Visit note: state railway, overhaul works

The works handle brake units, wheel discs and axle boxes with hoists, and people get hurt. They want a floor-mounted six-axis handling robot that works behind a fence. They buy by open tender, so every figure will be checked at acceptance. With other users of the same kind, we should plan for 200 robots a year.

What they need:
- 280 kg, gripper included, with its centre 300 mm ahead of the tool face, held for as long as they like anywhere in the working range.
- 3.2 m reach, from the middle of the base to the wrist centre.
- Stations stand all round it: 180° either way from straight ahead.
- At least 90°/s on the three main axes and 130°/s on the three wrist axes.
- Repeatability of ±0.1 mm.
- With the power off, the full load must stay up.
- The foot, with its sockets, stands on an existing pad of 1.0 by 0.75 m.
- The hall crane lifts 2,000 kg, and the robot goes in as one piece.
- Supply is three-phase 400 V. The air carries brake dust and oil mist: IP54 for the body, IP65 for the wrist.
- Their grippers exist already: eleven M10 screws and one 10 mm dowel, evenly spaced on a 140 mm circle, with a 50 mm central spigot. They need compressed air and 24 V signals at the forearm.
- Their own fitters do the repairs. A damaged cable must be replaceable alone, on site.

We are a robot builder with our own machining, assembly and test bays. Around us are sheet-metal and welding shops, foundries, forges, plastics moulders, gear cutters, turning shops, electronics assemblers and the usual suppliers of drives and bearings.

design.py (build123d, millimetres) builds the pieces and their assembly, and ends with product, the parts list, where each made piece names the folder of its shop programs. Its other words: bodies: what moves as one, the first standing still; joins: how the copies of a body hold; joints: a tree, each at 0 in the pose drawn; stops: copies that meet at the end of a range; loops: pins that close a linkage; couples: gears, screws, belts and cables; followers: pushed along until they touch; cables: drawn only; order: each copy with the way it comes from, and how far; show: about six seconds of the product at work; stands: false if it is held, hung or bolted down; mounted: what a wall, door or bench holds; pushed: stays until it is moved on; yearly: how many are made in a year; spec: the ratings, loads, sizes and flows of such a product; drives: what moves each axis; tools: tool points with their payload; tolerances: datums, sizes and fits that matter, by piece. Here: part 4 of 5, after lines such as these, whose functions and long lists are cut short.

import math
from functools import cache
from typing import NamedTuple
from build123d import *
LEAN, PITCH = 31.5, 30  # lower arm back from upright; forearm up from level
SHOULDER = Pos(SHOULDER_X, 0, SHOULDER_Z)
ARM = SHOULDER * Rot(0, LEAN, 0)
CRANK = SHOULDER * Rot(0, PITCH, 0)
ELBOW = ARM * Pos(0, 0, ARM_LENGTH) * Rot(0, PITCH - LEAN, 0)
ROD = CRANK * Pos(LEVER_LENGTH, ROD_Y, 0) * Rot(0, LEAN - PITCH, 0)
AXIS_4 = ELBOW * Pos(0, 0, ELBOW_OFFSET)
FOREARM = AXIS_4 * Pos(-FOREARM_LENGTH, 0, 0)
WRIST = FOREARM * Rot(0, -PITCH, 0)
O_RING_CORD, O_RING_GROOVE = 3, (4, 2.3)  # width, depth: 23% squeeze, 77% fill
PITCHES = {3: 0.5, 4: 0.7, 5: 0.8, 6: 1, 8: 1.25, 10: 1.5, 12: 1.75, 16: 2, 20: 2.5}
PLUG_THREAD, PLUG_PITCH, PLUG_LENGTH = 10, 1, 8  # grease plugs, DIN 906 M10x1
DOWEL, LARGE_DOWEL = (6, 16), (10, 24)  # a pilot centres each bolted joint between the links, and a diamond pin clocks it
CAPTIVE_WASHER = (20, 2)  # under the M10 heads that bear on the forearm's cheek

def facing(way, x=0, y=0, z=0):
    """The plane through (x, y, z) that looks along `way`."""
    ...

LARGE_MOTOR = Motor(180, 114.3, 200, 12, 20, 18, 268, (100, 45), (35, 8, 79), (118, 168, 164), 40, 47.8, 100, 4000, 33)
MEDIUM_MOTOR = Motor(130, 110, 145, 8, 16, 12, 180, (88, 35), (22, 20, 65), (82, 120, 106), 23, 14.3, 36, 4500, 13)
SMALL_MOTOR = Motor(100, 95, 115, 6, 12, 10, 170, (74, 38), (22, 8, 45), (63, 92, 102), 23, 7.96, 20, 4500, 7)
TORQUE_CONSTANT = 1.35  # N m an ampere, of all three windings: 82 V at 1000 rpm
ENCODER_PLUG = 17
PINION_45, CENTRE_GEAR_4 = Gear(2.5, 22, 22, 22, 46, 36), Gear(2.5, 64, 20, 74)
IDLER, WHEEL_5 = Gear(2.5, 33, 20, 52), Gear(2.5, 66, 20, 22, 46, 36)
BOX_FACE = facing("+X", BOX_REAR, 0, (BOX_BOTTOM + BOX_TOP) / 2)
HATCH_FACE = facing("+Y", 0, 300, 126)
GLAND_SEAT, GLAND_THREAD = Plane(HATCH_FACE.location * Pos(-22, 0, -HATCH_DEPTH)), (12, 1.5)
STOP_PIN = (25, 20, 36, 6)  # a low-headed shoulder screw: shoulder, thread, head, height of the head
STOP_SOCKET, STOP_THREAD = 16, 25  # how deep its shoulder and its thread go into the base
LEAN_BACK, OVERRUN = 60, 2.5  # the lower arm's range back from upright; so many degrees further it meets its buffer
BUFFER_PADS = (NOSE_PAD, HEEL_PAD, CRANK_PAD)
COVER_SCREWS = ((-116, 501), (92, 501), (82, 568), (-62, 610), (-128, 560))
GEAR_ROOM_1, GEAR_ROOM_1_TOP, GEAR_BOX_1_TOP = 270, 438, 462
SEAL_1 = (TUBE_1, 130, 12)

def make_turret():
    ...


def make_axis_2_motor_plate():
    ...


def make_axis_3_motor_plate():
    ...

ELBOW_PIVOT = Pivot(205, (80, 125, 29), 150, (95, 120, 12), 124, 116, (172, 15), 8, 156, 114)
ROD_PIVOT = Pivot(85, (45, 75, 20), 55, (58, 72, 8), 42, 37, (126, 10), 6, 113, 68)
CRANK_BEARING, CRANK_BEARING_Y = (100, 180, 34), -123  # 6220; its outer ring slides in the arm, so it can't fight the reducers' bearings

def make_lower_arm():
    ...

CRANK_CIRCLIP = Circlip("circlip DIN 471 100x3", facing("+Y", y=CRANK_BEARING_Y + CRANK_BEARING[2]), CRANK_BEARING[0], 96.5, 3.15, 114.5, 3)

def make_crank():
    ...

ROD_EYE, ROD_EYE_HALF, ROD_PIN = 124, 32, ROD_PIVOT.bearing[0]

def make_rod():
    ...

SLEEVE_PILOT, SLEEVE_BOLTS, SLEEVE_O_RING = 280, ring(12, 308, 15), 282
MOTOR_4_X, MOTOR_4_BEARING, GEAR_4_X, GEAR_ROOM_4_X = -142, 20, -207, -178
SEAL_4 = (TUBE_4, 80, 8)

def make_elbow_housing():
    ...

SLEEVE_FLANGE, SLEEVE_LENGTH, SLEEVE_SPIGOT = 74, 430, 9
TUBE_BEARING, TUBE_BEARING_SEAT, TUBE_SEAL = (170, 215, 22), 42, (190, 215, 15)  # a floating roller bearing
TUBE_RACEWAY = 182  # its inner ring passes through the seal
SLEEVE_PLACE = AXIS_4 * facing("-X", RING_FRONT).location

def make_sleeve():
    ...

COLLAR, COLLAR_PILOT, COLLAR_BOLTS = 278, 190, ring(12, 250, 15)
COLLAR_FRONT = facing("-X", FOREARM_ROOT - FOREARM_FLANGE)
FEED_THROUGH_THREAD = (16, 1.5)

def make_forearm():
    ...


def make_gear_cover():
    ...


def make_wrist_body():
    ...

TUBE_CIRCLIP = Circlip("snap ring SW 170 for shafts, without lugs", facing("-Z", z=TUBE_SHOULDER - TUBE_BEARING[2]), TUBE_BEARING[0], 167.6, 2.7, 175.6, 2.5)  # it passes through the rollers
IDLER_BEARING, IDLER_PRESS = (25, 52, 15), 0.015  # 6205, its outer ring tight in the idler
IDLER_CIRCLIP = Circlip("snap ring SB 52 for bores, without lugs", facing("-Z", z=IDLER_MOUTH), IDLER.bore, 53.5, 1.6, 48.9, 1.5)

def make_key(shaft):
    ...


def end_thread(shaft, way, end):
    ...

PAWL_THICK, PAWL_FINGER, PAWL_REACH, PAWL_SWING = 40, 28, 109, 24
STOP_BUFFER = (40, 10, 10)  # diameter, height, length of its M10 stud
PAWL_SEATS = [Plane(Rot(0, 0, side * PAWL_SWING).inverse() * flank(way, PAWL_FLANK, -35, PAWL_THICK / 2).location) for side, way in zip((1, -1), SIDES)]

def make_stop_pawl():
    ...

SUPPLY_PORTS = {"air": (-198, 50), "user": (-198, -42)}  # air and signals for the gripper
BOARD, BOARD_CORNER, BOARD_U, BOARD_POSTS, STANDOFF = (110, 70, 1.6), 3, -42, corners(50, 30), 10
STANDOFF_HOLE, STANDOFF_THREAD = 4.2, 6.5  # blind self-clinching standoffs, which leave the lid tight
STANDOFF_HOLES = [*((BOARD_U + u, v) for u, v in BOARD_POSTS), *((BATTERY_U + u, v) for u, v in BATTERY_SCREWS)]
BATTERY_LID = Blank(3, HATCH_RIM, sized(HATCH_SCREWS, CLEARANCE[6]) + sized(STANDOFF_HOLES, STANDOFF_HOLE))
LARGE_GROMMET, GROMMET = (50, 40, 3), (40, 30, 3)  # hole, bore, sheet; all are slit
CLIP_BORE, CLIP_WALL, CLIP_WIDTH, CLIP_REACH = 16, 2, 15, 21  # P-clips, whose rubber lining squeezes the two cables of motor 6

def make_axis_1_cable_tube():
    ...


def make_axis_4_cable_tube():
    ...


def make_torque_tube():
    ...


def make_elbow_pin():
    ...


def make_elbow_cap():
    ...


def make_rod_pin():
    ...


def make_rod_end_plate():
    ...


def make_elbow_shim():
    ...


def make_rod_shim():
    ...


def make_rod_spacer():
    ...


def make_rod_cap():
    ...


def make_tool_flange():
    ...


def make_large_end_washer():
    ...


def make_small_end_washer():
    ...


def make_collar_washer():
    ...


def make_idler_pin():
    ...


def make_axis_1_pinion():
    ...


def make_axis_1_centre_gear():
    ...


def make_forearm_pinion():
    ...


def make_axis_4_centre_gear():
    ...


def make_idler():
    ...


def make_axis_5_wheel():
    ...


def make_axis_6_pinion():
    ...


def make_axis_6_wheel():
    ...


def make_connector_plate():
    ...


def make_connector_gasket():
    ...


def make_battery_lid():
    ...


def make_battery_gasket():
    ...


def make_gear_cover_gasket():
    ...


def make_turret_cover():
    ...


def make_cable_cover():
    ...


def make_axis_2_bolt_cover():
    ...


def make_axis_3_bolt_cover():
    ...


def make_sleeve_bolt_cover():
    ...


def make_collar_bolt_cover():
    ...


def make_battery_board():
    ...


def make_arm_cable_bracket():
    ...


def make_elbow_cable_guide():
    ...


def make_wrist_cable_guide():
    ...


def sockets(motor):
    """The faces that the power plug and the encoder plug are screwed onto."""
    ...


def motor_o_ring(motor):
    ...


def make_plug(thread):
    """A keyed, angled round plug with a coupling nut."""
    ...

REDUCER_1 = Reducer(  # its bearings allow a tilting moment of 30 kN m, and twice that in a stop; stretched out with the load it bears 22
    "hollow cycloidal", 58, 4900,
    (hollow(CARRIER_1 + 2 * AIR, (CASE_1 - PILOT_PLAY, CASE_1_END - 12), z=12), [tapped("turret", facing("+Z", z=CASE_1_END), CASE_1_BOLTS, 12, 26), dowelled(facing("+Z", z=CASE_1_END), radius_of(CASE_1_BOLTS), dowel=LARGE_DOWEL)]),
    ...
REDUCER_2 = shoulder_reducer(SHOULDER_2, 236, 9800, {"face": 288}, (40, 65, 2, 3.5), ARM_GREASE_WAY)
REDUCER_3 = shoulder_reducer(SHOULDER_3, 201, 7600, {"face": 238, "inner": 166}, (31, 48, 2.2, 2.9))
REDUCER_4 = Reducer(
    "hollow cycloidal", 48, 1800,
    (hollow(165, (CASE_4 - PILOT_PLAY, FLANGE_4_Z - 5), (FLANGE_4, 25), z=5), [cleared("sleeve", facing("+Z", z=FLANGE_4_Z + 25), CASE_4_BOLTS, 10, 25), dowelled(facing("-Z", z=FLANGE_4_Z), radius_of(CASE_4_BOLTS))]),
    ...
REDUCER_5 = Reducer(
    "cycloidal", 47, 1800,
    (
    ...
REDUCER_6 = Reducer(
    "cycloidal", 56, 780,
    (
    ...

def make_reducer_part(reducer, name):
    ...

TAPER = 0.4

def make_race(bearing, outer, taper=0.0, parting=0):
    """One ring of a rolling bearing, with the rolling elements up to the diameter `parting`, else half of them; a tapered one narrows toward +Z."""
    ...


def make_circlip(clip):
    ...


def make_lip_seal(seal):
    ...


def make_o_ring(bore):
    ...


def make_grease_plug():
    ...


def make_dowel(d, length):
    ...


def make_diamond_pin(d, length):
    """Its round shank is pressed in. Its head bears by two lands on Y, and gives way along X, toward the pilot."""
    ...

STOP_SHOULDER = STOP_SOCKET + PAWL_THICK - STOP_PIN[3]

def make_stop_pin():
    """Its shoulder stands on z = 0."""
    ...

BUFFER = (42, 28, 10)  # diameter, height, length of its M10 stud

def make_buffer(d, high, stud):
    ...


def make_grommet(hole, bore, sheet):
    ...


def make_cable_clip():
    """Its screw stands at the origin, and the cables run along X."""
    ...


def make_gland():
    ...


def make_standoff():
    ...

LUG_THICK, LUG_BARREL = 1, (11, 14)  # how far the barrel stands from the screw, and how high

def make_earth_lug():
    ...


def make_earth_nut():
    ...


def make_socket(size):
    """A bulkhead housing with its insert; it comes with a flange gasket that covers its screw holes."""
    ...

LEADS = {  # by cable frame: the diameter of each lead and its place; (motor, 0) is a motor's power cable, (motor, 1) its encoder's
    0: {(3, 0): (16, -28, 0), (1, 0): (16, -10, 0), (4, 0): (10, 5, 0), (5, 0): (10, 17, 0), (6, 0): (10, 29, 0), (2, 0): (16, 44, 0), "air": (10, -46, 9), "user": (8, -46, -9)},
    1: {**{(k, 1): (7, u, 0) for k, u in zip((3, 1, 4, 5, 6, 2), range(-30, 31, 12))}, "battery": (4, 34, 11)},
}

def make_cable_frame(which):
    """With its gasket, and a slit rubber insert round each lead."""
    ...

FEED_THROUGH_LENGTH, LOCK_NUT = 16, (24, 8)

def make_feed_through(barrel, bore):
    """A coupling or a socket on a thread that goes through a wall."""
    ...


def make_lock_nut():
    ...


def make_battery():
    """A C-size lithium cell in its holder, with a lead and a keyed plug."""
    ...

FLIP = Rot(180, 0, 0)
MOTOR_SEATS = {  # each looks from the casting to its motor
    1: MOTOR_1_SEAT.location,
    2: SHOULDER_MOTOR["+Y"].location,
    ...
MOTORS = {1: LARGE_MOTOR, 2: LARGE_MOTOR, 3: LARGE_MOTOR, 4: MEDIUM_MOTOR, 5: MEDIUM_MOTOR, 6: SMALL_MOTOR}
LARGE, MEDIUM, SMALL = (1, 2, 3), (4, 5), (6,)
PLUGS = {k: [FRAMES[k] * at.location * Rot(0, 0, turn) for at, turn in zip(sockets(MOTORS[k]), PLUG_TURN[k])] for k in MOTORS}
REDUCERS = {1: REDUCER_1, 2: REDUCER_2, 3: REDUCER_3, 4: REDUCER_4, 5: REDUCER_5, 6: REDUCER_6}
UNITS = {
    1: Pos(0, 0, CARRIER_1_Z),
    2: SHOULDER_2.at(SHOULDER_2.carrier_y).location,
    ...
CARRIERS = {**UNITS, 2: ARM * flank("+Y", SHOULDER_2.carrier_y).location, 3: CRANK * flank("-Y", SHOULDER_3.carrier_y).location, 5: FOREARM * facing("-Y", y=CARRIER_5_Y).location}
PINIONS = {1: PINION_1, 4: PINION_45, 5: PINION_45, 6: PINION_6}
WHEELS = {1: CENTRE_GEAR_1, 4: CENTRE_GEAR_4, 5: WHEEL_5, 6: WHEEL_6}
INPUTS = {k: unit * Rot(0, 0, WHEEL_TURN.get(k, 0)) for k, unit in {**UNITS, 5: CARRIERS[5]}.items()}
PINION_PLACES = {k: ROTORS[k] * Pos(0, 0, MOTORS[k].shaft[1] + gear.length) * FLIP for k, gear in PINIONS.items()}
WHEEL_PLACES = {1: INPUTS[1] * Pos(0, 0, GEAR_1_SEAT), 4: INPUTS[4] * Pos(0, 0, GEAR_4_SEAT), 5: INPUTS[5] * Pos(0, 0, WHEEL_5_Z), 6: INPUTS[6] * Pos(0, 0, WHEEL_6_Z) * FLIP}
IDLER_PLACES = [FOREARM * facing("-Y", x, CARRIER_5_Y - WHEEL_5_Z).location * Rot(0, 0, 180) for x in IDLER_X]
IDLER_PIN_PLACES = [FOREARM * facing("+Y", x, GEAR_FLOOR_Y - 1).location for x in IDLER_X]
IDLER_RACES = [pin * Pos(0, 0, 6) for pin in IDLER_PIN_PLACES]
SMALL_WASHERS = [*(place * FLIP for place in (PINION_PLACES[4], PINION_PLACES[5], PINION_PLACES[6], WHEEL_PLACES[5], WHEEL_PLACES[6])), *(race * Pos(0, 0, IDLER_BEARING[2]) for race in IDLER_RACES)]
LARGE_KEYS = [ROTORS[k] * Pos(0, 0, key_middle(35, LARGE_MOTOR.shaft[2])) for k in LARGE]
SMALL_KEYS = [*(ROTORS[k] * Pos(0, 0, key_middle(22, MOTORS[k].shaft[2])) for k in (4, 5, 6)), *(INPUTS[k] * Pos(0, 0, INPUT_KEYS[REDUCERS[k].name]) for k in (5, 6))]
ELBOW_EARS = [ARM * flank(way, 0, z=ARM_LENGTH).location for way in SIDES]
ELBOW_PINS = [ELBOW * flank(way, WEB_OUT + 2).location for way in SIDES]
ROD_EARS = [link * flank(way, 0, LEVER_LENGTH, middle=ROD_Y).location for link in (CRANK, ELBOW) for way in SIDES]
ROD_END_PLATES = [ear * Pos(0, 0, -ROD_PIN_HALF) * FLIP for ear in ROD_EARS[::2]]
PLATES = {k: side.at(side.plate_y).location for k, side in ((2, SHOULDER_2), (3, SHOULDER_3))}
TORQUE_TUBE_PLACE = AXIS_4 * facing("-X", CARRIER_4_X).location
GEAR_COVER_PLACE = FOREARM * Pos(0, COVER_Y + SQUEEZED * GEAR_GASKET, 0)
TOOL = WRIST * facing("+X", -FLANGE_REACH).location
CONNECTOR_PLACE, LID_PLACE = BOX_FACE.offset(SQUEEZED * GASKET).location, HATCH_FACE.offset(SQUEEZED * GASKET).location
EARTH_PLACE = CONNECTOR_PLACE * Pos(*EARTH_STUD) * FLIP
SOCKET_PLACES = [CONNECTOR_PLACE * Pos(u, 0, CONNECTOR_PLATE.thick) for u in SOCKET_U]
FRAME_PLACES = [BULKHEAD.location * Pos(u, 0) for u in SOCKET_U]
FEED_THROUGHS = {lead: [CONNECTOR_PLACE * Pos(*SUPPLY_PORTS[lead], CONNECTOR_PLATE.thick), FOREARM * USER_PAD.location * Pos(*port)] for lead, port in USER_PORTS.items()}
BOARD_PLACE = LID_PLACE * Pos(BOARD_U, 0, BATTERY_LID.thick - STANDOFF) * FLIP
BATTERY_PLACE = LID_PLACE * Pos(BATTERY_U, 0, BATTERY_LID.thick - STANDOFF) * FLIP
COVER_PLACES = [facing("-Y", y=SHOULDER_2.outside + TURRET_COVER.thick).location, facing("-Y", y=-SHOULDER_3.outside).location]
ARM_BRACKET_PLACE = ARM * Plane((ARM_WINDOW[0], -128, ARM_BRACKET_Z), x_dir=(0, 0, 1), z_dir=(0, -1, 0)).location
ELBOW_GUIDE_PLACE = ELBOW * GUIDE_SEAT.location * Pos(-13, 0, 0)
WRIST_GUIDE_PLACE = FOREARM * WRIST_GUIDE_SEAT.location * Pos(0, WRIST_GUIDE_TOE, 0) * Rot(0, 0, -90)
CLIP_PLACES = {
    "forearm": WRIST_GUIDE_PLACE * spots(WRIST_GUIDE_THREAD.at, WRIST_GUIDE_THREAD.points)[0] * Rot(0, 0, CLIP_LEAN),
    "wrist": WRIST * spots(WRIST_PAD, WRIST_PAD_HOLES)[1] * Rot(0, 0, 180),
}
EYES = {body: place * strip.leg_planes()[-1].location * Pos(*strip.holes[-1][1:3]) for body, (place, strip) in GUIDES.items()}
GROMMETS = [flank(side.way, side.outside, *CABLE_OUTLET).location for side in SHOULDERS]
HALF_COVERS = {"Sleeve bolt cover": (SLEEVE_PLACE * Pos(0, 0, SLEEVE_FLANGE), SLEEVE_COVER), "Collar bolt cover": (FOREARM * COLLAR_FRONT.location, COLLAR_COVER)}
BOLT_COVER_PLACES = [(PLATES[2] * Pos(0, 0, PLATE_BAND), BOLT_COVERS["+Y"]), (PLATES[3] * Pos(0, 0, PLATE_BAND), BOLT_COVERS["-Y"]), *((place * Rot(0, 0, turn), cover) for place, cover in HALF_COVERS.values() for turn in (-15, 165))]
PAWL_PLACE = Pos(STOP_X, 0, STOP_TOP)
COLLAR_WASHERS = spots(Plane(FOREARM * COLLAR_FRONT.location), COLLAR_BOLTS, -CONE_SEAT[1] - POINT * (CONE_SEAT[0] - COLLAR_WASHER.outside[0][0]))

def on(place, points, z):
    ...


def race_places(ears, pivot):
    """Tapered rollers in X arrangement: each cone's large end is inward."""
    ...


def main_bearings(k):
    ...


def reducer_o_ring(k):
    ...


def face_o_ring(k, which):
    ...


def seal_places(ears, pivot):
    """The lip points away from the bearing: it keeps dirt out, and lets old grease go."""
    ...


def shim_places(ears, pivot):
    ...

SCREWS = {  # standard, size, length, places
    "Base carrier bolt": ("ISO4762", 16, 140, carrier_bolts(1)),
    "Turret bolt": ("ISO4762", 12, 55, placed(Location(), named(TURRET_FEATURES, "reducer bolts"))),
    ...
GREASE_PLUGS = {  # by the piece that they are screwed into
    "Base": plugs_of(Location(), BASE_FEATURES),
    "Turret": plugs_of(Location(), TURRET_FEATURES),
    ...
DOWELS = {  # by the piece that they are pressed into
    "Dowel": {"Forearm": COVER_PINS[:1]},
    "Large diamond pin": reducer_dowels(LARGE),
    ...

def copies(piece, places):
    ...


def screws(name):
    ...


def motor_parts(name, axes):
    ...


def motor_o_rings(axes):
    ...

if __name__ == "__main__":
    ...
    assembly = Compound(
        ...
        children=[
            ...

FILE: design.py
            Location() * make_turret(),  # Turret-1
            PLATES[2] * make_axis_2_motor_plate(),  # Axis 2 motor plate-1
            PLATES[3] * make_axis_3_motor_plate(),  # Axis 3 motor plate-1
            ARM * make_lower_arm(),  # Lower arm-1
            CRANK * make_crank(),  # Crank-1
            ROD * make_rod(),  # Rod-1
            ELBOW * make_elbow_housing(),  # Elbow housing-1
            SLEEVE_PLACE * make_sleeve(),  # Sleeve-1
            TORQUE_TUBE_PLACE * make_torque_tube(),  # Torque tube-1
            FOREARM * make_forearm(),  # Forearm-1
            GEAR_COVER_PLACE * make_gear_cover(),  # Gear cover-1
            WRIST * make_wrist_body(),  # Wrist body-1
            TOOL * make_tool_flange(),  # Tool flange-1
            UNITS[1] * make_axis_1_cable_tube(),  # Axis 1 cable tube-1
            UNITS[4] * Pos(0, 0, 5) * make_axis_4_cable_tube(),  # Axis 4 cable tube-1
            PINION_PLACES[1] * make_axis_1_pinion(),  # Axis 1 pinion-1
            WHEEL_PLACES[1] * make_axis_1_centre_gear(),  # Axis 1 centre gear-1
            WHEEL_PLACES[4] * make_axis_4_centre_gear(),  # Axis 4 centre gear-1
            WHEEL_PLACES[5] * make_axis_5_wheel(),  # Axis 5 wheel-1
            PINION_PLACES[6] * make_axis_6_pinion(),  # Axis 6 pinion-1
            WHEEL_PLACES[6] * make_axis_6_wheel(),  # Axis 6 wheel-1
            PINION_PLACES[1] * FLIP * make_large_end_washer(),  # Large end washer-1
            PAWL_PLACE * make_stop_pawl(),  # Stop pawl-1
            BOLT_COVER_PLACES[0][0] * make_axis_2_bolt_cover(),  # Axis 2 bolt cover-1
            BOLT_COVER_PLACES[1][0] * make_axis_3_bolt_cover(),  # Axis 3 bolt cover-1
            CONNECTOR_PLACE * make_connector_plate(),  # Connector plate-1
            BOX_FACE.location * make_connector_gasket(),  # Connector gasket-1
            LID_PLACE * make_battery_lid(),  # Battery lid-1
            HATCH_FACE.location * make_battery_gasket(),  # Battery gasket-1
            BOARD_PLACE * make_battery_board(),  # Battery board-1
            GEAR_COVER_PLACE * facing("-Y").location * make_gear_cover_gasket(),  # Gear cover gasket-1
            ARM_BRACKET_PLACE * make_arm_cable_bracket(),  # Arm cable bracket-1
            ELBOW_GUIDE_PLACE * make_elbow_cable_guide(),  # Elbow cable guide-1
            WRIST_GUIDE_PLACE * make_wrist_cable_guide(),  # Wrist cable guide-1
            *copies(make_forearm_pinion(), [PINION_PLACES[k] for k in MEDIUM]),  # Forearm pinion
            *copies(make_idler(), IDLER_PLACES),  # Idler
            *copies(make_idler_pin(), IDLER_PIN_PLACES),  # Idler pin
            *copies(make_small_end_washer(), SMALL_WASHERS),  # Small end washer
            *copies(make_collar_washer(), COLLAR_WASHERS),  # Collar washer
            *copies(make_elbow_pin(), ELBOW_PINS),  # Elbow pin
            *copies(make_elbow_cap(), [ear * Pos(0, 0, ELBOW_PIVOT.face) for ear in ELBOW_EARS]),  # Elbow cap
            *copies(make_rod_pin(), ROD_EARS[::2]),  # Rod pin
            *copies(make_rod_end_plate(), ROD_END_PLATES),  # Rod end plate
            *copies(make_rod_spacer(), [ear * Pos(0, 0, ROD_EYE_HALF) for ear in ROD_EARS]),  # Rod spacer
            *copies(make_rod_cap(), [ear * Pos(0, 0, ROD_PIVOT.face) for ear in ROD_EARS]),  # Rod cap
            *copies(make_elbow_shim(), shim_places(ELBOW_EARS, ELBOW_PIVOT)),  # Elbow shim
            *copies(make_rod_shim(), shim_places(ROD_EARS, ROD_PIVOT)),  # Rod shim
            *copies(make_sleeve_bolt_cover(), [place for place, _ in BOLT_COVER_PLACES[2:4]]),  # Sleeve bolt cover
            *copies(make_collar_bolt_cover(), [place for place, _ in BOLT_COVER_PLACES[4:]]),  # Collar bolt cover
            *copies(make_turret_cover(), COVER_PLACES),  # Turret cover
            *copies(make_cable_cover(), COVER_PLACES),  # Cable cover
            *motor_parts("frame", LARGE),  # Large motor frame
            *motor_parts("stator", LARGE),  # Large motor stator
            *motor_parts("rotor", LARGE),  # Large motor rotor
            *motor_parts("bearing", LARGE),  # Large motor bearing
            *motor_parts("brake", LARGE),  # Large motor brake
            *motor_parts("encoder", LARGE),  # Large motor encoder
            *motor_parts("frame", MEDIUM),  # Medium motor frame
            *motor_parts("stator", MEDIUM),  # Medium motor stator
            *motor_parts("rotor", MEDIUM),  # Medium motor rotor
            *motor_parts("bearing", MEDIUM),  # Medium motor bearing
            *motor_parts("brake", MEDIUM),  # Medium motor brake
            *motor_parts("encoder", MEDIUM),  # Medium motor encoder
            *motor_parts("frame", SMALL),  # Small motor frame
            *motor_parts("stator", SMALL),  # Small motor stator
            *motor_parts("rotor", SMALL),  # Small motor rotor
            *motor_parts("bearing", SMALL),  # Small motor bearing
            *motor_parts("brake", SMALL),  # Small motor brake
            *motor_parts("encoder", SMALL),  # Small motor encoder
            *motor_o_rings(LARGE),  # Large motor O-ring
            *motor_o_rings(MEDIUM),  # Medium motor O-ring
            *copies(make_plug(LARGE_MOTOR.plug), [PLUGS[k][0] for k in LARGE]),  # Large power plug
            *copies(make_plug(MEDIUM_MOTOR.plug), [PLUGS[k][0] for k in MEDIUM + SMALL]),  # Small power plug
            *copies(make_plug(ENCODER_PLUG), [PLUGS[k][1] for k in MOTORS]),  # Encoder plug
            UNITS[1] * make_reducer_part(REDUCER_1, "case"),  # Reducer 1 case-1
            CARRIERS[1] * make_reducer_part(REDUCER_1, "carrier"),  # Reducer 1 carrier-1
            INPUTS[1] * make_reducer_part(REDUCER_1, "input"),  # Reducer 1 input-1
            *main_bearings(1),  # Reducer 1 main bearing
            reducer_o_ring(1),  # Reducer 1 O-ring-1
            face_o_ring(1, "face"),  # Reducer 1 face O-ring-1
            UNITS[2] * make_reducer_part(REDUCER_2, "case"),  # Reducer 2 case-1
            CARRIERS[2] * make_reducer_part(REDUCER_2, "carrier"),  # Reducer 2 carrier-1
            INPUTS[2] * make_reducer_part(REDUCER_2, "input"),  # Reducer 2 input-1
            *main_bearings(2),  # Reducer 2 main bearing
            reducer_o_ring(2),  # Reducer 2 O-ring-1
            face_o_ring(2, "face"),  # Reducer 2 face O-ring-1
            UNITS[3] * make_reducer_part(REDUCER_3, "case"),  # Reducer 3 case-1
            CARRIERS[3] * make_reducer_part(REDUCER_3, "carrier"),  # Reducer 3 carrier-1
            INPUTS[3] * make_reducer_part(REDUCER_3, "input"),  # Reducer 3 input-1
            *main_bearings(3),  # Reducer 3 main bearing
            reducer_o_ring(3),  # Reducer 3 O-ring-1
            face_o_ring(3, "face"),  # Reducer 3 face O-ring-1
            face_o_ring(3, "inner"),  # Reducer 3 inner O-ring-1
            UNITS[4] * make_reducer_part(REDUCER_4, "case"),  # Reducer 4 case-1
            CARRIERS[4] * make_reducer_part(REDUCER_4, "carrier"),  # Reducer 4 carrier-1
            INPUTS[4] * make_reducer_part(REDUCER_4, "input"),  # Reducer 4 input-1
            *main_bearings(4),  # Reducer 4 main bearing
            reducer_o_ring(4),  # Reducer 4 O-ring-1
            UNITS[5] * make_reducer_part(REDUCER_5, "case"),  # Reducer 5 case-1
            CARRIERS[5] * make_reducer_part(REDUCER_5, "carrier"),  # Reducer 5 carrier-1
            INPUTS[5] * make_reducer_part(REDUCER_5, "input"),  # Reducer 5 input-1
            *main_bearings(5),  # Reducer 5 main bearing
            face_o_ring(5, "face"),  # Reducer 5 face O-ring-1
            UNITS[6] * make_reducer_part(REDUCER_6, "case"),  # Reducer 6 case-1
            CARRIERS[6] * make_reducer_part(REDUCER_6, "carrier"),  # Reducer 6 carrier-1
            INPUTS[6] * make_reducer_part(REDUCER_6, "input"),  # Reducer 6 input-1
            *main_bearings(6),  # Reducer 6 main bearing
            reducer_o_ring(6),  # Reducer 6 O-ring-1
            face_o_ring(6, "face"),  # Reducer 6 face O-ring-1
            SLEEVE_PLACE * Pos(0, 0, -O_RING_GROOVE[1] / 2) * make_o_ring(SLEEVE_O_RING),  # Sleeve O-ring-1
            *copies(make_key(35), LARGE_KEYS),  # Large key
            *copies(make_key(22), SMALL_KEYS),  # Small key
            *copies(make_race(ELBOW_PIVOT.bearing, False, TAPER), race_places(ELBOW_EARS, ELBOW_PIVOT)),  # Elbow bearing cone
            *copies(make_race(ELBOW_PIVOT.bearing, True, TAPER), race_places(ELBOW_EARS, ELBOW_PIVOT)),  # Elbow bearing cup
            *copies(make_lip_seal(ELBOW_PIVOT.seal), seal_places(ELBOW_EARS, ELBOW_PIVOT)),  # Elbow seal
            *copies(make_race(ROD_PIVOT.bearing, False, TAPER), race_places(ROD_EARS, ROD_PIVOT)),  # Rod bearing cone
            *copies(make_race(ROD_PIVOT.bearing, True, TAPER), race_places(ROD_EARS, ROD_PIVOT)),  # Rod bearing cup
            *copies(make_lip_seal(ROD_PIVOT.seal), seal_places(ROD_EARS, ROD_PIVOT)),  # Rod seal
            CRANK * facing("+Y", y=CRANK_BEARING_Y).location * make_race(CRANK_BEARING, False),  # Crank bearing inner ring-1
            CRANK * facing("+Y", y=CRANK_BEARING_Y).location * make_race(CRANK_BEARING, True),  # Crank bearing outer ring-1
            SLEEVE_PLACE * Pos(0, 0, SLEEVE_LENGTH - TUBE_BEARING_SEAT) * make_race(TUBE_BEARING, False, parting=TUBE_RACEWAY),  # Tube bearing inner ring-1
            SLEEVE_PLACE * Pos(0, 0, SLEEVE_LENGTH - TUBE_BEARING_SEAT) * make_race(TUBE_BEARING, True, parting=TUBE_RACEWAY),  # Tube bearing outer ring-1
            *copies(make_race(IDLER_BEARING, False), IDLER_RACES),  # Idler bearing inner ring
            *copies(make_race(IDLER_BEARING, True), IDLER_RACES),  # Idler bearing outer ring
            CRANK * CRANK_CIRCLIP.at.location * make_circlip(CRANK_CIRCLIP),  # Crank circlip-1
            TORQUE_TUBE_PLACE * TUBE_CIRCLIP.at.location * make_circlip(TUBE_CIRCLIP),  # Tube circlip-1
            *copies(make_circlip(IDLER_CIRCLIP), [place * IDLER_CIRCLIP.at.location for place in IDLER_PLACES]),  # Idler circlip
            SLEEVE_PLACE * Pos(0, 0, SLEEVE_LENGTH) * FLIP * make_lip_seal(TUBE_SEAL),  # Collar seal-1
            Pos(0, 0, GEAR_BOX_1_TOP) * FLIP * make_lip_seal(SEAL_1),  # Axis 1 tube seal-1

            AXIS_4 * facing("-X", GEAR_ROOM_4_X + SEAL_4[2]).location * make_lip_seal(SEAL_4),  # Axis 4 tube seal-1
            PAWL_PLACE * Pos(0, 0, -STOP_SOCKET) * make_stop_pin(),  # Stop pin-1
            *copies(make_buffer(*BUFFER), [pad.location for pad in BUFFER_PADS]),  # Buffer
            *copies(make_buffer(*STOP_BUFFER), [PAWL_PLACE * seat.location for seat in PAWL_SEATS]),  # Stop buffer
            *copies(make_grommet(*LARGE_GROMMET), [EYES["lower arm"], EYES["elbow housing"]]),  # Large grommet
            *copies(make_grommet(*GROMMET), GROMMETS),  # Grommet
            *copies(make_cable_clip(), CLIP_PLACES.values()),  # Cable clip
            GLAND_SEAT.location * make_gland(),  # Gland-1
            EARTH_PLACE * make_earth_lug(),  # Earth lug-1
            EARTH_PLACE * Pos(0, 0, LUG_THICK) * make_earth_nut(),  # Earth nut-1
            SOCKET_PLACES[0] * make_socket("24B"),  # Socket-1
            SOCKET_PLACES[1] * make_socket("16B"),  # Encoder socket-1
            FRAME_PLACES[0] * make_cable_frame(0),  # Motor cable frame-1
            FRAME_PLACES[1] * make_cable_frame(1),  # Encoder cable frame-1
            *copies(make_feed_through(20, 12), FEED_THROUGHS["air"]),  # Air coupling
            *copies(make_feed_through(17, 13), FEED_THROUGHS["user"]),  # User socket
            *copies(make_lock_nut(), [CONNECTOR_PLACE * Pos(*port) * FLIP for port in SUPPLY_PORTS.values()]),  # Lock nut
            BATTERY_PLACE * make_battery(),  # Battery-1
            *copies(make_standoff(), [place * FLIP for place in on(LID_PLACE, STANDOFF_HOLES, BATTERY_LID.thick)]),  # Standoff
            *copies(make_grease_plug(), [place for places in GREASE_PLUGS.values() for place in places]),  # Grease plug
            *copies(make_diamond_pin(*LARGE_DOWEL), [place for places in DOWELS["Large diamond pin"].values() for place in places]),  # Large diamond pin
            *copies(make_diamond_pin(*DOWEL), [place for places in DOWELS["Diamond pin"].values() for place in places]),  # Diamond pin
            *copies(make_dowel(*DOWEL), [place for places in DOWELS["Dowel"].values() for place in places]),  # Dowel
            *screws("Base carrier bolt"),  # Base carrier bolt
            *screws("Turret bolt"),  # Turret bolt
            *screws("Centre gear 1 screw"),  # Centre gear 1 screw
            *screws("Large motor screw"),  # Large motor screw
            *screws("Large end screw"),  # Large end screw
            *screws("Arm carrier bolt"),  # Arm carrier bolt
            *screws("Crank carrier bolt"),  # Crank carrier bolt
            *screws("Axis 2 plate bolt"),  # Axis 2 plate bolt
            *screws("Axis 3 plate bolt"),  # Axis 3 plate bolt
            *screws("Bolt cover screw"),  # Bolt cover screw
            *screws("Elbow pin screw"),  # Elbow pin screw
            *screws("Elbow cap screw"),  # Elbow cap screw
            *screws("Rod cap screw"),  # Rod cap screw
            *screws("Rod pin screw"),  # Rod pin screw
            *screws("Sleeve bolt"),  # Sleeve bolt
            *screws("Reducer 4 case bolt"),  # Reducer 4 case bolt
            *screws("Torque tube bolt"),  # Torque tube bolt
            *screws("Centre gear 4 screw"),  # Centre gear 4 screw
            *screws("Medium motor screw"),  # Medium motor screw
            *screws("Collar bolt"),  # Collar bolt
            *screws("Cheek bolt"),  # Cheek bolt
            *screws("Reducer 5 case bolt"),  # Reducer 5 case bolt
            *screws("Gear cover screw"),  # Gear cover screw
            *screws("Reducer 6 case screw"),  # Reducer 6 case screw
            *screws("Tool flange bolt"),  # Tool flange bolt
            *screws("Small motor screw"),  # Small motor screw
            *screws("Small end screw"),  # Small end screw
            *screws("Idler screw"),  # Idler screw
            *screws("Connector plate screw"),  # Connector plate screw
            *screws("Socket screw"),  # Socket screw
            *screws("Cable frame screw"),  # Cable frame screw
            *screws("Earth screw"),  # Earth screw
            *screws("Battery lid screw"),  # Battery lid screw
            *screws("Board screw"),  # Board screw
            *screws("Battery screw"),  # Battery screw
            *screws("Turret cover screw"),  # Turret cover screw
            *screws("Cable cover screw"),  # Cable cover screw
            *screws("Arm bracket screw"),  # Arm bracket screw
            *screws("Elbow guide screw"),  # Elbow guide screw
            *screws("Wrist guide screw"),  # Wrist guide screw
            *screws("Clip screw, thread lock"),  # Clip screw, thread lock
        ]
    )

# ---------------------------------------------------------------- the product
YELLOW, BLACK = "#f0ac1c paint", "#1e1e20 paint"
IRON, LIGHT_ALLOY, PLATE_STEEL = "ductile iron", "aluminium A356", "structural steel S355"
GEAR_STEEL, SHAFT_STEEL, TURNING_STEEL, SHEET = "case-hardening steel 16MnCr5", "alloy steel 42CrMo4", "steel C45", "mild steel S235"
SHIM_STEEL = "stainless spring steel 301"
MADE = {
    (IRON, YELLOW): ["Base", "Turret", "Axis 2 motor plate", "Axis 3 motor plate", "Lower arm", "Crank", "Rod", "Elbow housing", "Sleeve", "Torque tube", "Wrist body"],
    (LIGHT_ALLOY, YELLOW): ["Forearm", "Gear cover"],
    (GEAR_STEEL, "steel"): ["Axis 1 pinion", "Axis 1 centre gear", "Forearm pinion", "Axis 4 centre gear", "Idler", "Axis 5 wheel", "Axis 6 pinion", "Axis 6 wheel"],
    (SHAFT_STEEL, "steel"): ["Elbow pin", "Rod pin", "Rod spacer", "Idler pin"],
    (SHAFT_STEEL, "blackened steel"): ["Tool flange"],
    (TURNING_STEEL, "steel"): ["Axis 1 cable tube", "Axis 4 cable tube", "Large end washer", "Small end washer", "Collar washer"],
    (TURNING_STEEL, YELLOW): ["Elbow cap", "Rod cap"],
    (SHEET, YELLOW): ["Connector plate", "Battery lid", "Turret cover", "Cable cover", "Axis 2 bolt cover", "Axis 3 bolt cover", "Sleeve bolt cover", "Collar bolt cover"],
    (PLATE_STEEL, YELLOW): ["Stop pawl"],
    (PLATE_STEEL, "steel"): ["Rod end plate"],
    (SHIM_STEEL, "steel"): ["Elbow shim", "Rod shim"],
    (SHEET, BLACK): ["Arm cable bracket", "Elbow cable guide", "Wrist cable guide"],
    ("rubber NBR", "black rubber"): ["Connector gasket", "Battery gasket", "Gear cover gasket"],
    ("FR4", "green plastic"): ["Battery board"],
}
PAINTED_SCREWS = ("Bolt cover screw", "Elbow cap screw", "Rod cap screw", "Gear cover screw", "Reducer 6 case screw", "Connector plate screw", "Battery lid screw", "Turret cover screw", "Cable cover screw")
MOTOR_SIZES = {"Large": LARGE, "Medium": MEDIUM, "Small": SMALL}
MOTOR_NAMES = {
    size: f"servo motor {motor.side} frame, 400 V {kw} kW at 3000 rpm, {TORQUE_CONSTANT} N m an ampere, {motor.torque} N m at standstill, {motor.peak} N m peak, up to {motor.top_speed} rpm, 24 V brake of {brake} N m, absolute encoder"
    for size, motor, kw, brake in (("Large", LARGE_MOTOR, 10, 80), ("Medium", MEDIUM_MOTOR, 3.5, 20), ("Small", SMALL_MOTOR, 2, 10))
}
MOTOR_PARTS = {"frame": (0.22, BLACK), "stator": (0.43, "copper"), "rotor": (0.22, "steel"), "bearing": (0.01, "steel"), "brake": (0.1, "steel"), "encoder": (0.01, "black plastic")}  # share of the mass, finish
REDUCER_PARTS = ("case", "carrier", "input", "main bearing")
CASE_FINISH = {1: YELLOW, 5: BLACK, 6: YELLOW}


def thread(male, d, pitch, at, z0, z1):
    return {"male": male, "d": d, "pitch": pitch, "from": at.from_local_coords((0, 0, z0)), "to": at.from_local_coords((0, 0, z1))}


def bought(name, material, grams, finish=None, threads=()):
    return {"bought": name, "material": material, "grams": round(grams), "finish": finish or material, **({"threads": list(threads)} if threads else {})}


def motor_piece(size, part):
    motor, (share, finish) = MOTORS[MOTOR_SIZES[size][0]], MOTOR_PARTS[part]
    threads = {"frame": [thread(True, d, 1, at, 0, 10) for at, d in zip(sockets(motor), (motor.plug, ENCODER_PLUG))], "rotor": end_thread(motor.shaft[0], "+Z", motor.shaft[2]).threads()}
    return bought(MOTOR_NAMES[size], "aluminium" if part == "frame" else "steel", 1000 * share * motor.kg, finish, threads.get(part, ()))


def reducer_piece(k, part):
    holes = getattr(REDUCERS[k], part)[1] if part != "main bearing" else []
    return bought(REDUCERS[k].name, "steel", 1000 * REDUCERS[k].kg[REDUCER_PARTS.index(part)], CASE_FINISH.get(k) if part == "case" else None, [t for h in holes for t in h.threads()])


def plug_piece(kind, d, grams):
    return bought(f"angled {kind} plug M{d}, keyed", "zinc", grams, BLACK, [thread(False, d, 1, Plane.XY, 0, 10.5)])


def screw_piece(name, standard, size, length, _):
    if standard == "ISO10644":
        return bought(f"socket cap screw M{size}x{length} 12.9 with captive washer, ISO 10644", "steel", 38, "blackened steel", [thread(True, size, PITCHES[size], Plane.XY, 0, CAPTIVE_WASHER[1] - length)])
    return {"bought": f"{standard} M{size}x{length}", **({"finish": YELLOW} if name in PAINTED_SCREWS else {})}


def buffer_piece(d, high, stud, grams):
    return bought(f"polyurethane buffer {d}x{high} with M10 stud", "TPU", grams, YELLOW, [thread(True, 10, PITCHES[10], Plane.XY, 0, -stud)])


def feed_through_piece(name):
    return bought(f"{name}, bulkhead thread M16x1.5", "brass", 70, YELLOW, [thread(True, *FEED_THROUGH_THREAD, Plane.XY, 0, -FEED_THROUGH_LENGTH)])


def seal_piece(seal):
    return bought("radial lip seal {}x{}x{} NBR".format(*seal), "rubber NBR", seal[1] * seal[2] / 18, "black rubber")


PIECES = {
    **{name: {"folder": name.lower().replace(" ", "_"), "material": material, "finish": finish} for (material, finish), names in MADE.items() for name in names},
    **{name: screw_piece(name, *row) for name, row in SCREWS.items()},
    "Dowel": {"bought": "ISO2338 {}x{}".format(*DOWEL)},
    **{name: bought("straight diamond locating pin {}x{}, hardened, shank p6".format(*size), "steel", grams) for name, size, grams in (("Diamond pin", DOWEL, 3), ("Large diamond pin", LARGE_DOWEL, 12))},
    **{f"{size} motor {part}": motor_piece(size, part) for size in MOTOR_SIZES for part in MOTOR_PARTS},
    **{f"{size} motor O-ring": {"bought": f"ORING {motor_o_ring(motor)}x{O_RING_CORD}"} for size, motor in (("Large", LARGE_MOTOR), ("Medium", MEDIUM_MOTOR))},
    **{f"Reducer {k} {part}": reducer_piece(k, part) for k in REDUCERS for part in REDUCER_PARTS},
    **{f"Reducer {k} O-ring": {"bought": f"ORING {unit.o_ring[0]}x{O_RING_CORD}"} for k, unit in REDUCERS.items() if unit.o_ring},
    **{f"Reducer {k} {which} O-ring": {"bought": f"ORING {bore}x{O_RING_CORD}"} for k, unit in REDUCERS.items() for which, bore in unit.face_rings.items()},
    "Sleeve O-ring": {"bought": f"ORING {SLEEVE_O_RING}x{O_RING_CORD}"},
    **{f"Elbow bearing {part}": bought("tapered roller bearing 32016 X, 80x125x29", "steel", 640) for part in ("cone", "cup")},
    **{f"Rod bearing {part}": bought("tapered roller bearing 32009 X, 45x75x20", "steel", 170) for part in ("cone", "cup")},
    **{f"Crank bearing {part} ring": bought("sealed ball bearing 6220-2RS1 C3, 100x180x34", "steel", 1600) for part in ("inner", "outer")},
    "Tube bearing inner ring": bought("loose inner ring L NU1834 of a cylindrical roller bearing, 170x182x22", "steel", 560),
    "Tube bearing outer ring": bought("outer ring with its rollers R NU1834 of a cylindrical roller bearing, 182x215x22", "steel", 1080),
    **{f"Idler bearing {part} ring": bought("ball bearing 6205, 25x52x15", "steel", 65) for part in ("inner", "outer")},
    **{name: {**bought(clip.name, "spring steel", grams, "blackened steel"), "flexible": True} for name, clip, grams in (("Crank circlip", CRANK_CIRCLIP, 54), ("Tube circlip", TUBE_CIRCLIP, 41), ("Idler circlip", IDLER_CIRCLIP, 4))},
    **{name: seal_piece(seal) for name, seal in (("Elbow seal", ELBOW_PIVOT.seal), ("Rod seal", ROD_PIVOT.seal), ("Collar seal", TUBE_SEAL), ("Axis 1 tube seal", SEAL_1), ("Axis 4 tube seal", SEAL_4))},
    "Large power plug": plug_piece("motor and brake, 75 A", LARGE_MOTOR.plug, 320),
    "Small power plug": plug_piece("motor and brake, 28 A", MEDIUM_MOTOR.plug, 110),
    "Encoder plug": plug_piece("encoder", ENCODER_PLUG, 55),
    "Large key": bought("parallel key DIN 6885 A 10x8x56", "steel", 34),
    "Small key": bought("parallel key DIN 6885 A 6x6x28", "steel", 8),
    "Grease plug": bought("screw plug DIN 906 M10x1", "steel", 4, YELLOW, [thread(True, PLUG_THREAD, PLUG_PITCH, Plane.XY, 0, -PLUG_LENGTH)]),
    "Stop pin": bought(f"low-head shoulder screw {STOP_PIN[0]}x{STOP_SHOULDER}, M{STOP_PIN[1]}, 12.9", "steel", 290, YELLOW, [thread(True, STOP_PIN[1], PITCHES[STOP_PIN[1]], Plane.XY, 0, -STOP_THREAD)]),
    "Buffer": buffer_piece(*BUFFER, 55),
    "Stop buffer": buffer_piece(*STOP_BUFFER, 30),
    **{name: bought(f"slit cable grommet for a {hole} hole", "rubber EPDM", hole / 5, "black rubber") for name, (hole, _, _) in (("Large grommet", LARGE_GROMMET), ("Grommet", GROMMET))},
    "Cable clip": bought(f"cushioned steel P-clip for a {CLIP_BORE} bundle, {CLIP_WIDTH} wide", "steel", 9, BLACK),
    "Gland": {"bought": f"GLAND M{GLAND_THREAD[0]}"},
    "Earth lug": bought("angled ring cable lug M6, 4 mm2", "copper", 3),
    "Earth nut": {"bought": "ISO7040 M6"},
    "Socket": bought("bulkhead connector size 24B with clip-in contact modules, 500 V 80 A", "aluminium", 380, "grey paint"),
    "Encoder socket": bought("bulkhead connector size 16B with clip-in contact modules, 50 V", "aluminium", 290, "grey paint"),
    **{f"{kind} cable frame": bought(f"split cable entry frame size 24, IP54, with inserts for {len(LEADS[k])} leads", "PA6", 130, "black plastic") for k, kind in enumerate(("Motor", "Encoder"))},
    "Air coupling": feed_through_piece("self-closing air coupling for a 10 hose, 10 bar"),
    "User socket": feed_through_piece("capped 12-pole signal socket, 24 V 3 A"),
    "Lock nut": {"bought": "ISO4035 M16x1.5"},
    "Battery": bought("lithium battery 3.6 V 8.5 Ah (ER26500, primary) in its holder", "ABS", 75, "black plastic"),
    "Standoff": bought(f"blind self-clinching standoff BSO-M3-{STANDOFF}", "steel", 1, threads=[thread(False, 3, PITCHES[3], Plane.XY, STANDOFF, STANDOFF - STANDOFF_THREAD)]),
}


def c(name, *numbers):
    """Copies by name: those numbered, else all of a screw's or the first of another piece's."""
    return [f"{name}-{k}" for k in numbers or range(1, len(SCREWS[name][3]) + 1 if name in SCREWS else 2)]


def group_of(name, index, size):
    return c(name, *range(index * size + 1, index * size + size + 1))


def motor_size(k):
    return next((size, axes.index(k)) for size, axes in MOTOR_SIZES.items() if k in axes)


def motor_copy(k, part):
    size, index = motor_size(k)
    if part == "O-ring" and size == "Small":
        return []
    return group_of(f"{size} motor {part}", index, {"bearing": 2, "screw": 4}.get(part, 1))


def plug_copies(k):
    return [*(c("Large power plug", k) if k in LARGE else c("Small power plug", k - 3)), *c("Encoder plug", k)]


def stator_side(k):
    """All that stands still with a motor's frame."""
    return [copy for part in ("frame", "stator", "bearing", "brake", "encoder", "O-ring", "screw") for copy in motor_copy(k, part)] + plug_copies(k)


def case_side(k):
    return [*c(f"Reducer {k} case"), *c(f"Reducer {k} main bearing", 1, 2), *(c(f"Reducer {k} O-ring") if REDUCERS[k].o_ring else [])]


def face_rings(k):
    return [f"Reducer {k} {which} O-ring-1" for which in REDUCERS[k].face_rings]


def plugs_in(*pieces):
    owners = [piece for piece, places in GREASE_PLUGS.items() for _ in places]
    return [f"Grease plug-{k + 1}" for k, owner in enumerate(owners) if owner in pieces]


def dowels_in(*pieces):
    """Each as (copy, the piece that it is pressed into, its place)."""
    rows = [(name, [(piece, place) for piece, places in owners.items() for place in places]) for name, owners in DOWELS.items()]
    return [(f"{name}-{k}", piece, place) for name, row in rows for k, (piece, place) in enumerate(row, 1) if not pieces or piece in pieces]


def ones(*names):
    return [copy for name in names for copy in c(name)]


def ear_side(kind, *numbers):
    """What turns with an ear."""
    return [copy for k in numbers for copy in (*c(f"{kind} bearing cup", k), *c(f"{kind} seal", k), *c(f"{kind} shim", k), *c(f"{kind} cap", k), *group_of(f"{kind} cap screw", k - 1, 6))]


def keyed(gear, k):
    """A small gear with its key, end washer and screw."""
    return [gear, *c("Small key", k), *c("Small end washer", k), *c("Small end screw", k)]


def clipped(k):
    """A cable clip with its screw."""
    return [*c("Cable clip", k), *c("Clip screw, thread lock", k)]


GEAR_SETS = {
    "rotor 1": ["Axis 1 pinion-1", "Large key-1", "Large end washer-1", "Large end screw-1"],
    "rotor 4": keyed("Forearm pinion-1", 1),
    "rotor 5": keyed("Forearm pinion-2", 2),
    "rotor 6": keyed("Axis 6 pinion-1", 3),
    "input 5": keyed("Axis 5 wheel-1", 4),
    "input 6": keyed("Axis 6 wheel-1", 5),
}
BODIES = {
    "base": ["Base-1"],
    "stop pawl": ["Stop pawl-1", *c("Stop buffer", 1, 2)],
    "turret": [
        *ones("Turret", "Turret bolt", "Axis 1 tube seal", "Axis 2 motor plate", "Axis 3 motor plate", "Axis 2 plate bolt", "Axis 3 plate bolt", "Turret cover screw", "Cable cover screw"), *group_of("Buffer", 0, len(BUFFER_PADS)),
        *ones("Axis 2 bolt cover", "Axis 3 bolt cover"), *group_of("Bolt cover screw", 0, 8),
        *(copy for name in ("Turret cover", "Cable cover", "Grommet") for copy in c(name, 1, 2)),
        *(copy for k in LARGE for copy in case_side(k) + stator_side(k)),
        *plugs_in("Turret", "Axis 2 motor plate", "Axis 3 motor plate"),
    ],
    "lower arm": [*ones("Lower arm", "Reducer 2 carrier", "Arm carrier bolt", "Crank bearing outer ring", "Arm cable bracket", "Arm bracket screw"), "Large grommet-1", *face_rings(2), *ear_side("Elbow", 1, 2), *plugs_in("Lower arm")],
    "crank": [*ones("Crank", "Reducer 3 carrier", "Crank carrier bolt", "Crank bearing inner ring", "Crank circlip"), *face_rings(3), *ear_side("Rod", 1, 2)],
    "rod": ["Rod-1", *c("Rod pin", 1, 2), *c("Rod spacer", 1, 2, 3, 4), *c("Rod bearing cone", 1, 2, 3, 4), *c("Rod end plate", 1, 2), *c("Rod pin screw"), *plugs_in("Rod")],
    "elbow housing": [
        *ones("Elbow housing", "Elbow pin screw", "Sleeve", "Sleeve bolt", "Reducer 4 case bolt", "Axis 4 tube seal", "Collar seal", "Tube bearing outer ring", "Elbow cable guide", "Elbow guide screw", "Sleeve O-ring"), "Large grommet-2",
        *c("Sleeve bolt cover", 1, 2), *group_of("Bolt cover screw", 2, 4), *c("Elbow pin", 1, 2), *c("Elbow bearing cone", 1, 2), *ear_side("Rod", 3, 4), *case_side(4), *stator_side(4), *plugs_in("Elbow housing", "Sleeve"),
    ],
    "forearm": [
        *ones("Forearm", "Torque tube", "Torque tube bolt", "Reducer 4 carrier", "Axis 4 cable tube", "Tube bearing inner ring", "Tube circlip", "Collar bolt", "Reducer 5 carrier", "Cheek bolt"),
        *ones("Gear cover", "Gear cover gasket", "Gear cover screw", "Wrist cable guide", "Wrist guide screw"), *clipped(1),
        *(copy for name in ("Idler pin", "Idler bearing inner ring", "Collar bolt cover") for copy in c(name, 1, 2)), *group_of("Bolt cover screw", 3, 4), *group_of("Collar washer", 0, len(COLLAR_BOLTS)), "Air coupling-2", "User socket-2",
        *c("Small end washer", 6, 7), *c("Idler screw"), *face_rings(5), *stator_side(5), *plugs_in("Gear cover"),
    ],
    "wrist": [*ones("Wrist body", "Reducer 5 case bolt", "Reducer 6 case screw"), *case_side(5), *case_side(6), *stator_side(6), *plugs_in("Wrist body"), *clipped(2)],
    "flange": ones("Tool flange", "Reducer 6 carrier", "Tool flange bolt") + face_rings(6),
    **{f"rotor {k}": motor_copy(k, "rotor") + GEAR_SETS.get(f"rotor {k}", [f"Large key-{k}", f"Reducer {k} input-1"]) for k in MOTORS},
    "input 1": ones("Reducer 1 input", "Axis 1 centre gear", "Centre gear 1 screw"),
    "input 4": ones("Reducer 4 input", "Axis 4 centre gear", "Centre gear 4 screw"),
    "input 5": ["Reducer 5 input-1", *GEAR_SETS["input 5"]],
    "input 6": ["Reducer 6 input-1", *GEAR_SETS["input 6"]],
    **{f"idler {k}": [f"Idler-{k}", f"Idler bearing outer ring-{k}", f"Idler circlip-{k}"] for k in (1, 2)},
}
for members in BODIES.values():
    members += [copy for copy, piece, _ in dowels_in() if f"{piece}-1" in members]
JOINS = [
    ["Axis 1 cable tube-1", "Base-1", "press"],
    ["Axis 4 cable tube-1", "Torque tube-1", "press"],
    *([copy, f"{piece}-1", "press"] for copy, piece, _ in dowels_in()),
    *([f"Idler pin-{k}", "Forearm-1", "press"] for k in (1, 2)),
    *([f"Idler bearing outer ring-{k}", f"Idler-{k}", "press"] for k in (1, 2)),
    ["Crank bearing inner ring-1", "Crank-1", "press"],
    ["Crank bearing outer ring-1", "Lower arm-1", "press"],  # a push fit in H7, in which the ring can still shift along its axis
    ["Tube bearing inner ring-1", "Torque tube-1", "press"],
    ["Tube bearing outer ring-1", "Sleeve-1", "press"],
    ["Axis 1 tube seal-1", "Turret-1", "press"],
    ["Axis 4 tube seal-1", "Elbow housing-1", "press"],
    ["Collar seal-1", "Sleeve-1", "press"],
    *([f"Elbow pin-{k}", "Elbow housing-1", "press"] for k in (1, 2)),
    *([f"Elbow seal-{k}", "Lower arm-1", "press"] for k in (1, 2)),
    *([f"Elbow bearing cone-{k}", f"Elbow pin-{k}", "press"] for k in (1, 2)),
    *([f"Elbow bearing cup-{k}", "Lower arm-1", "press"] for k in (1, 2)),  # a transition fit in K7, in which the cap's screws can still shift the cup
    *([f"Rod seal-{k}", "Crank-1" if k < 3 else "Elbow housing-1", "press"] for k in (1, 2, 3, 4)),
    *([f"Standoff-{k}", "Battery lid-1", "press"] for k in range(1, len(STANDOFF_HOLES) + 1)),
]


def up(place, sign=1):
    """The way that a place's Z points."""
    return Plane(place).z_dir * sign


def hinge(name, parent, child, place, axis=None, **more):
    return {"name": name, "type": "hinge", "on": parent, "moves": child, "at": place.position, "axis": up(place) if axis is None else axis, **more}


# They can't use their whole ranges at once: the controller keeps axis 3 less axis 2 within FOLD. Each is listed with its whole range
FOLD = [-61, 60]  # at -61 the wrist centre has its reach of 3,226
FORWARD = (0, -1, 0)
RANGES = {1: [-180, 180], 2: [LEAN - LEAN_BACK, LEAN + 90], 3: [PITCH - 30, PITCH + 125], 4: [-200, 200], 5: [-PITCH - 125, 125 - PITCH], 6: [-360, 360]}
SPEEDS = {1: 115, 2: 100, 3: 100, 4: 175, 5: 145, 6: 200}
CARRIED_BY = {1: "turret", 2: "turret", 3: "turret", 4: "elbow housing", 5: "forearm", 6: "wrist"}
STAGES = {k: WHEELS[k].teeth / PINIONS[k].teeth if k in PINIONS else 1 for k in MOTORS}
JOINTS = [
    hinge("axis 1", "base", "turret", UNITS[1], range=RANGES[1]),
    hinge("axis 2", "turret", "lower arm", SHOULDER, FORWARD, range=RANGES[2], after={"axis 3": 42}),
    hinge("axis 3", "turret", "crank", UNITS[3], FORWARD, range=RANGES[3], after={"axis 2": 82}),
    hinge("elbow", "lower arm", "elbow housing", ELBOW, FORWARD, range=FOLD),
    hinge("rod foot", "crank", "rod", ROD, FORWARD, range=[-FOLD[1], -FOLD[0]]),
    hinge("axis 4", "elbow housing", "forearm", UNITS[4], range=RANGES[4]),
    hinge("axis 5", "forearm", "wrist", UNITS[5], FORWARD, range=RANGES[5]),
    hinge("axis 6", "wrist", "flange", UNITS[6], range=RANGES[6]),
    hinge("stop pawl", "base", "stop pawl", PAWL_PLACE, range=[-PAWL_SWING, PAWL_SWING]),
    *(hinge(f"rotor {k}", CARRIED_BY[k], f"rotor {k}", MOTOR_SEATS[k], FORWARD if k == 2 else None) for k in MOTORS),
    *(hinge(f"input {k}", CARRIED_BY[k], f"input {k}", WHEEL_PLACES[k], up(UNITS[k])) for k in WHEELS),
    *(hinge(f"idler {k}", "forearm", f"idler {k}", place) for k, place in enumerate(IDLER_PLACES, 1)),
]
UNIT_RATIOS = {k: REDUCERS[k].ratio * (-1 if k in (1, 5) else 1) for k in REDUCERS}  # where the case turns, it runs against the input
COUPLES = [
    *({"follows": f"input {k}" if k in WHEELS else f"rotor {k}", "drive": f"axis {k}", "ratio": UNIT_RATIOS[k], "between": [f"Reducer {k} input-1", f"Reducer {k} {'case' if k == 5 else 'carrier'}-1"], "unit": True} for k in REDUCERS),
    {"follows": "rotor 1", "drive": "input 1", "ratio": -STAGES[1], "between": ["Axis 1 pinion-1", "Axis 1 centre gear-1"]},
    {"follows": "rotor 4", "drive": "input 4", "ratio": -STAGES[4], "between": ["Forearm pinion-1", "Axis 4 centre gear-1"]},
    {"follows": "idler 1", "drive": "input 5", "ratio": -WHEEL_5.teeth / IDLER.teeth, "between": ["Idler-1", "Axis 5 wheel-1"]},
    {"follows": "idler 2", "drive": "idler 1", "ratio": -1, "between": ["Idler-2", "Idler-1"]},
    {"follows": "rotor 5", "drive": "idler 2", "ratio": -IDLER.teeth / PINION_45.teeth, "between": ["Forearm pinion-2", "Idler-2"]},
    {"follows": "rotor 6", "drive": "input 6", "ratio": -STAGES[6], "between": ["Axis 6 pinion-1", "Axis 6 wheel-1"]},
]
EFFICIENCY, REDUCER_OVERLOAD = 0.9, 2.5  # the overload is for starting and stopping


def drive(k):
    """An axis gives what its motor gives through the gearing, or what its reducer bears if that is less."""
    gearing, borne = STAGES[k] * REDUCERS[k].ratio * EFFICIENCY, REDUCERS[k].torque
    rated, peak = min(MOTORS[k].torque * gearing, borne), min(MOTORS[k].peak * gearing, REDUCER_OVERLOAD * borne)
    return {"joint": f"axis {k}", "by": motor_copy(k, "stator") + motor_copy(k, "rotor"), "rated": int(rated), "peak": int(peak), "speed": SPEEDS[k], "brake": True}


# ---------------------------------------------------------------- order of assembly
def put(what, way=None, travel=60):
    return {"put": [what] if isinstance(what, str) else what, **({} if way is None else {"from": way, "travel": travel})}


def lead_in(what, *moves):
    """For a way in with a corner: the moves run from its place outward."""
    return {**put(what), "path": moves}


def screw_in(name, *numbers):
    """Screws that go in side by side."""
    _, _, length, places = SCREWS[name]
    return put(c(name, *numbers), up(places[(numbers or (1,))[0] - 1]), length + 25)


def plug_in(piece):
    return [put(copy, up(place), 20) for copy, place in zip(plugs_in(piece), GREASE_PLUGS[piece])]


def dowel_in(*pieces):
    return [put(copy, up(place), 160) for copy, _, place in dowels_in(*pieces)]


def aside(name, *moves):
    return {"group": name, "steps": list(moves)}


def fit_gear(body, place, key):
    gear, key_copy, washer, screw = GEAR_SETS[body]
    return [lead_in(key_copy, Plane(key).x_dir * 6, up(place, -60)), put(gear, up(place, -1), 80), put(washer, up(place, -1), 30), put(screw, up(place, -1), 40)]


def unit_copies(k):
    return ones(f"Reducer {k} case", f"Reducer {k} carrier", f"Reducer {k} input") + c(f"Reducer {k} main bearing", 1, 2)


def reducer_with_ring(k, *more):
    """O-rings are stuck in their grooves with grease."""
    rings = [put(f"Reducer {k} O-ring-1", up(UNITS[k] * REDUCERS[k].o_ring[1].location), 140)] if REDUCERS[k].o_ring else []
    rings += [put(copy, up(UNITS[k], -1)) for copy in face_rings(k)]
    return aside(f"reducer {k}", put(unit_copies(k)), *rings, *dowel_in(f"Reducer {k} case", f"Reducer {k} carrier"), *more)


def fit_motor(k):
    """A motor gets its key and pinion on the bench, then goes onto its seat."""
    way, key = up(MOTOR_SEATS[k]), LARGE_KEYS[k - 1] if k in LARGE else SMALL_KEYS[k - 4]
    bench = [put([copy for part in MOTOR_PARTS for copy in motor_copy(k, part)]), *(put(o_ring, way * -1, 100) for o_ring in motor_copy(k, "O-ring"))]
    bench += fit_gear(f"rotor {k}", PINION_PLACES[k], key) if k in PINIONS else [put(f"Large key-{k}", Plane(key).x_dir, 30)]
    plugs = [put(copy, up(place), 15) for copy, place in zip(plug_copies(k), PLUGS[k])]
    return [aside(f"motor {k}", *bench), put(f"@motor {k}", way, 420), put(motor_copy(k, "screw"), way, 340), *plugs]


def bearing_copies(kind, k):
    return [f"{kind} bearing cone-{k}", f"{kind} bearing cup-{k}"]


def fit_cap(kind, k, way):
    return [put(f"{kind} shim-{k}", way, 40), put(f"{kind} cap-{k}", way, 60), put(group_of(f"{kind} cap screw", k - 1, 6), way, 40)]


def fit_rod_pivot(pin):
    """The pin slides in with its near bearing and spacer on it; the far ones follow, and the end plate clamps them all."""
    near, far = 2 * pin - 1, 2 * pin
    return [
        aside(f"rod pin {pin}", put(f"Rod pin-{pin}"), put(bearing_copies("Rod", near), FAR, 160), put(f"Rod spacer-{near}", FAR, 140)), put(f"@rod pin {pin}", NEAR, 180),
        put(f"Rod spacer-{far}", FAR, 70), put(bearing_copies("Rod", far), FAR, 80), put(f"Rod end plate-{pin}", FAR, 30), put(group_of("Rod pin screw", pin - 1, 3), FAR, 40),
        *fit_cap("Rod", near, NEAR), *fit_cap("Rod", far, FAR),
    ]


def fit_collar_bolts(middle):
    """Three at a time, brought in from the side over the forearm's neck."""
    numbers, outward = (middle - 1, middle, middle + 1), COLLAR_WASHERS[middle - 1].position - (FOREARM * COLLAR_FRONT.location).position
    outward -= AHEAD * outward.dot(AHEAD)
    return [lead_in(c(name, *numbers), AHEAD * travel, outward * 2) for name, travel in (("Collar washer", 25), ("Collar bolt", 65))]


def fit_half_covers(name):
    first = 2 + 2 * list(HALF_COVERS).index(name)
    return [move for k in (0, 1) for move in (put(f"{name}-{k + 1}", Plane(BOLT_COVER_PLACES[first + k][0]).y_dir, 200), put(group_of("Bolt cover screw", first + k + 2, 2), AHEAD, 30))]


def fit_shoulder(k, bolts):
    way = up(UNITS[k])
    cover = put(f"Axis {k} bolt cover-1", way), put(group_of("Bolt cover screw", k - 2, 4), way, 30)
    return [reducer_with_ring(k), put(f"@reducer {k}", way, 200), screw_in(bolts), put(f"Axis {k} motor plate-1", way, 100), screw_in(f"Axis {k} plate bolt"), *cover, *plug_in(f"Axis {k} motor plate"), *fit_motor(k)]


def with_grommet(guide, grommet, body):
    return aside(guide.lower(), put(f"{guide}-1"), put(grommet, up(EYES[body]), 12))


def fit_covers(k, way):
    return [
        put(f"Turret cover-{k}", way), put(group_of("Turret cover screw", k - 1, len(COVER_SCREWS)), way, 30),
        aside(f"cable cover {k}", put(f"Cable cover-{k}"), put(f"Grommet-{k}", way, 20)), put(f"@cable cover {k}", way), put(group_of("Cable cover screw", k - 1, 2), way, 30),
    ]


TOP, NEAR, FAR, REAR = Vector(0, 0, 1), Vector(0, -1, 0), Vector(0, 1, 0), Vector(1, 0, 0)
AHEAD, BEHIND = up(UNITS[4], -1), up(UNITS[4])  # along the forearm
ORDER = [
    put("Base-1"), *plug_in("Base"), put("Axis 1 cable tube-1", TOP),
    aside("stop pawl", put("Stop pawl-1"), *(put(f"Stop buffer-{k}", seat.z_dir, 20) for k, seat in enumerate(PAWL_SEATS, 1))), put("@stop pawl", TOP), put("Stop pin-1", TOP, 90),
    reducer_with_ring(1), put("@reducer 1", TOP, 280), screw_in("Base carrier bolt"), put("Axis 1 centre gear-1", TOP, 90), screw_in("Centre gear 1 screw"),
    put("Turret-1", TOP, 250), screw_in("Turret bolt"), put("Axis 1 tube seal-1", TOP, 30), *plug_in("Turret"), *(put(f"Buffer-{k}", pad.z_dir, 30) for k, pad in enumerate(BUFFER_PADS, 1)), *fit_motor(1), *fit_covers(1, FAR), *fit_covers(2, NEAR),
    aside("crank", put("Crank-1"), put(ones("Crank bearing inner ring", "Crank bearing outer ring"), FAR), put("Crank circlip-1", FAR, 20), put("Rod seal-1", NEAR), put("Rod seal-2", FAR), aside("rod", put("Rod-1"), *plug_in("Rod")), put("@rod", Plane(CRANK).x_dir, 200), *fit_rod_pivot(1)),

    aside(
        "lower arm", put("Lower arm-1"), lead_in(plugs_in("Lower arm"), NEAR * 50, up(ARM, -260)),
        with_grommet("Arm cable bracket", "Large grommet-1", "lower arm"), put("@arm cable bracket", NEAR, 120), screw_in("Arm bracket screw"),
        put("Elbow seal-1", NEAR, 100), put("Elbow seal-2", FAR, 100), put("@crank", NEAR, 260),
    ),
    put("@lower arm", up(ARM), 700), *fit_shoulder(2, "Arm carrier bolt"), *fit_shoulder(3, "Crank carrier bolt"),
    aside(
        "elbow housing", put("Elbow housing-1"), *plug_in("Elbow housing"), *dowel_in("Elbow housing"), put("Axis 4 tube seal-1", AHEAD, 100), put("Rod seal-3", NEAR), put("Rod seal-4", FAR),
        with_grommet("Elbow cable guide", "Large grommet-2", "elbow housing"), put("@elbow cable guide", up(ELBOW, -1), 160), screw_in("Elbow guide screw"),
    ),
    put("@elbow housing", up(ARM), 260),
    *(move for k, way in ((1, NEAR), (2, FAR)) for move in (put(f"Elbow pin-{k}", way, 120), put(group_of("Elbow pin screw", k - 1, 6), way, 160), put(bearing_copies("Elbow", k), way, 80), *fit_cap("Elbow", k, way))),
    *fit_rod_pivot(2),
    aside("torque tube", put("Torque tube-1"), put("Axis 4 cable tube-1", BEHIND), put("Tube bearing inner ring-1", BEHIND, 560), put("Tube circlip-1", BEHIND, 560), *dowel_in("Torque tube")),
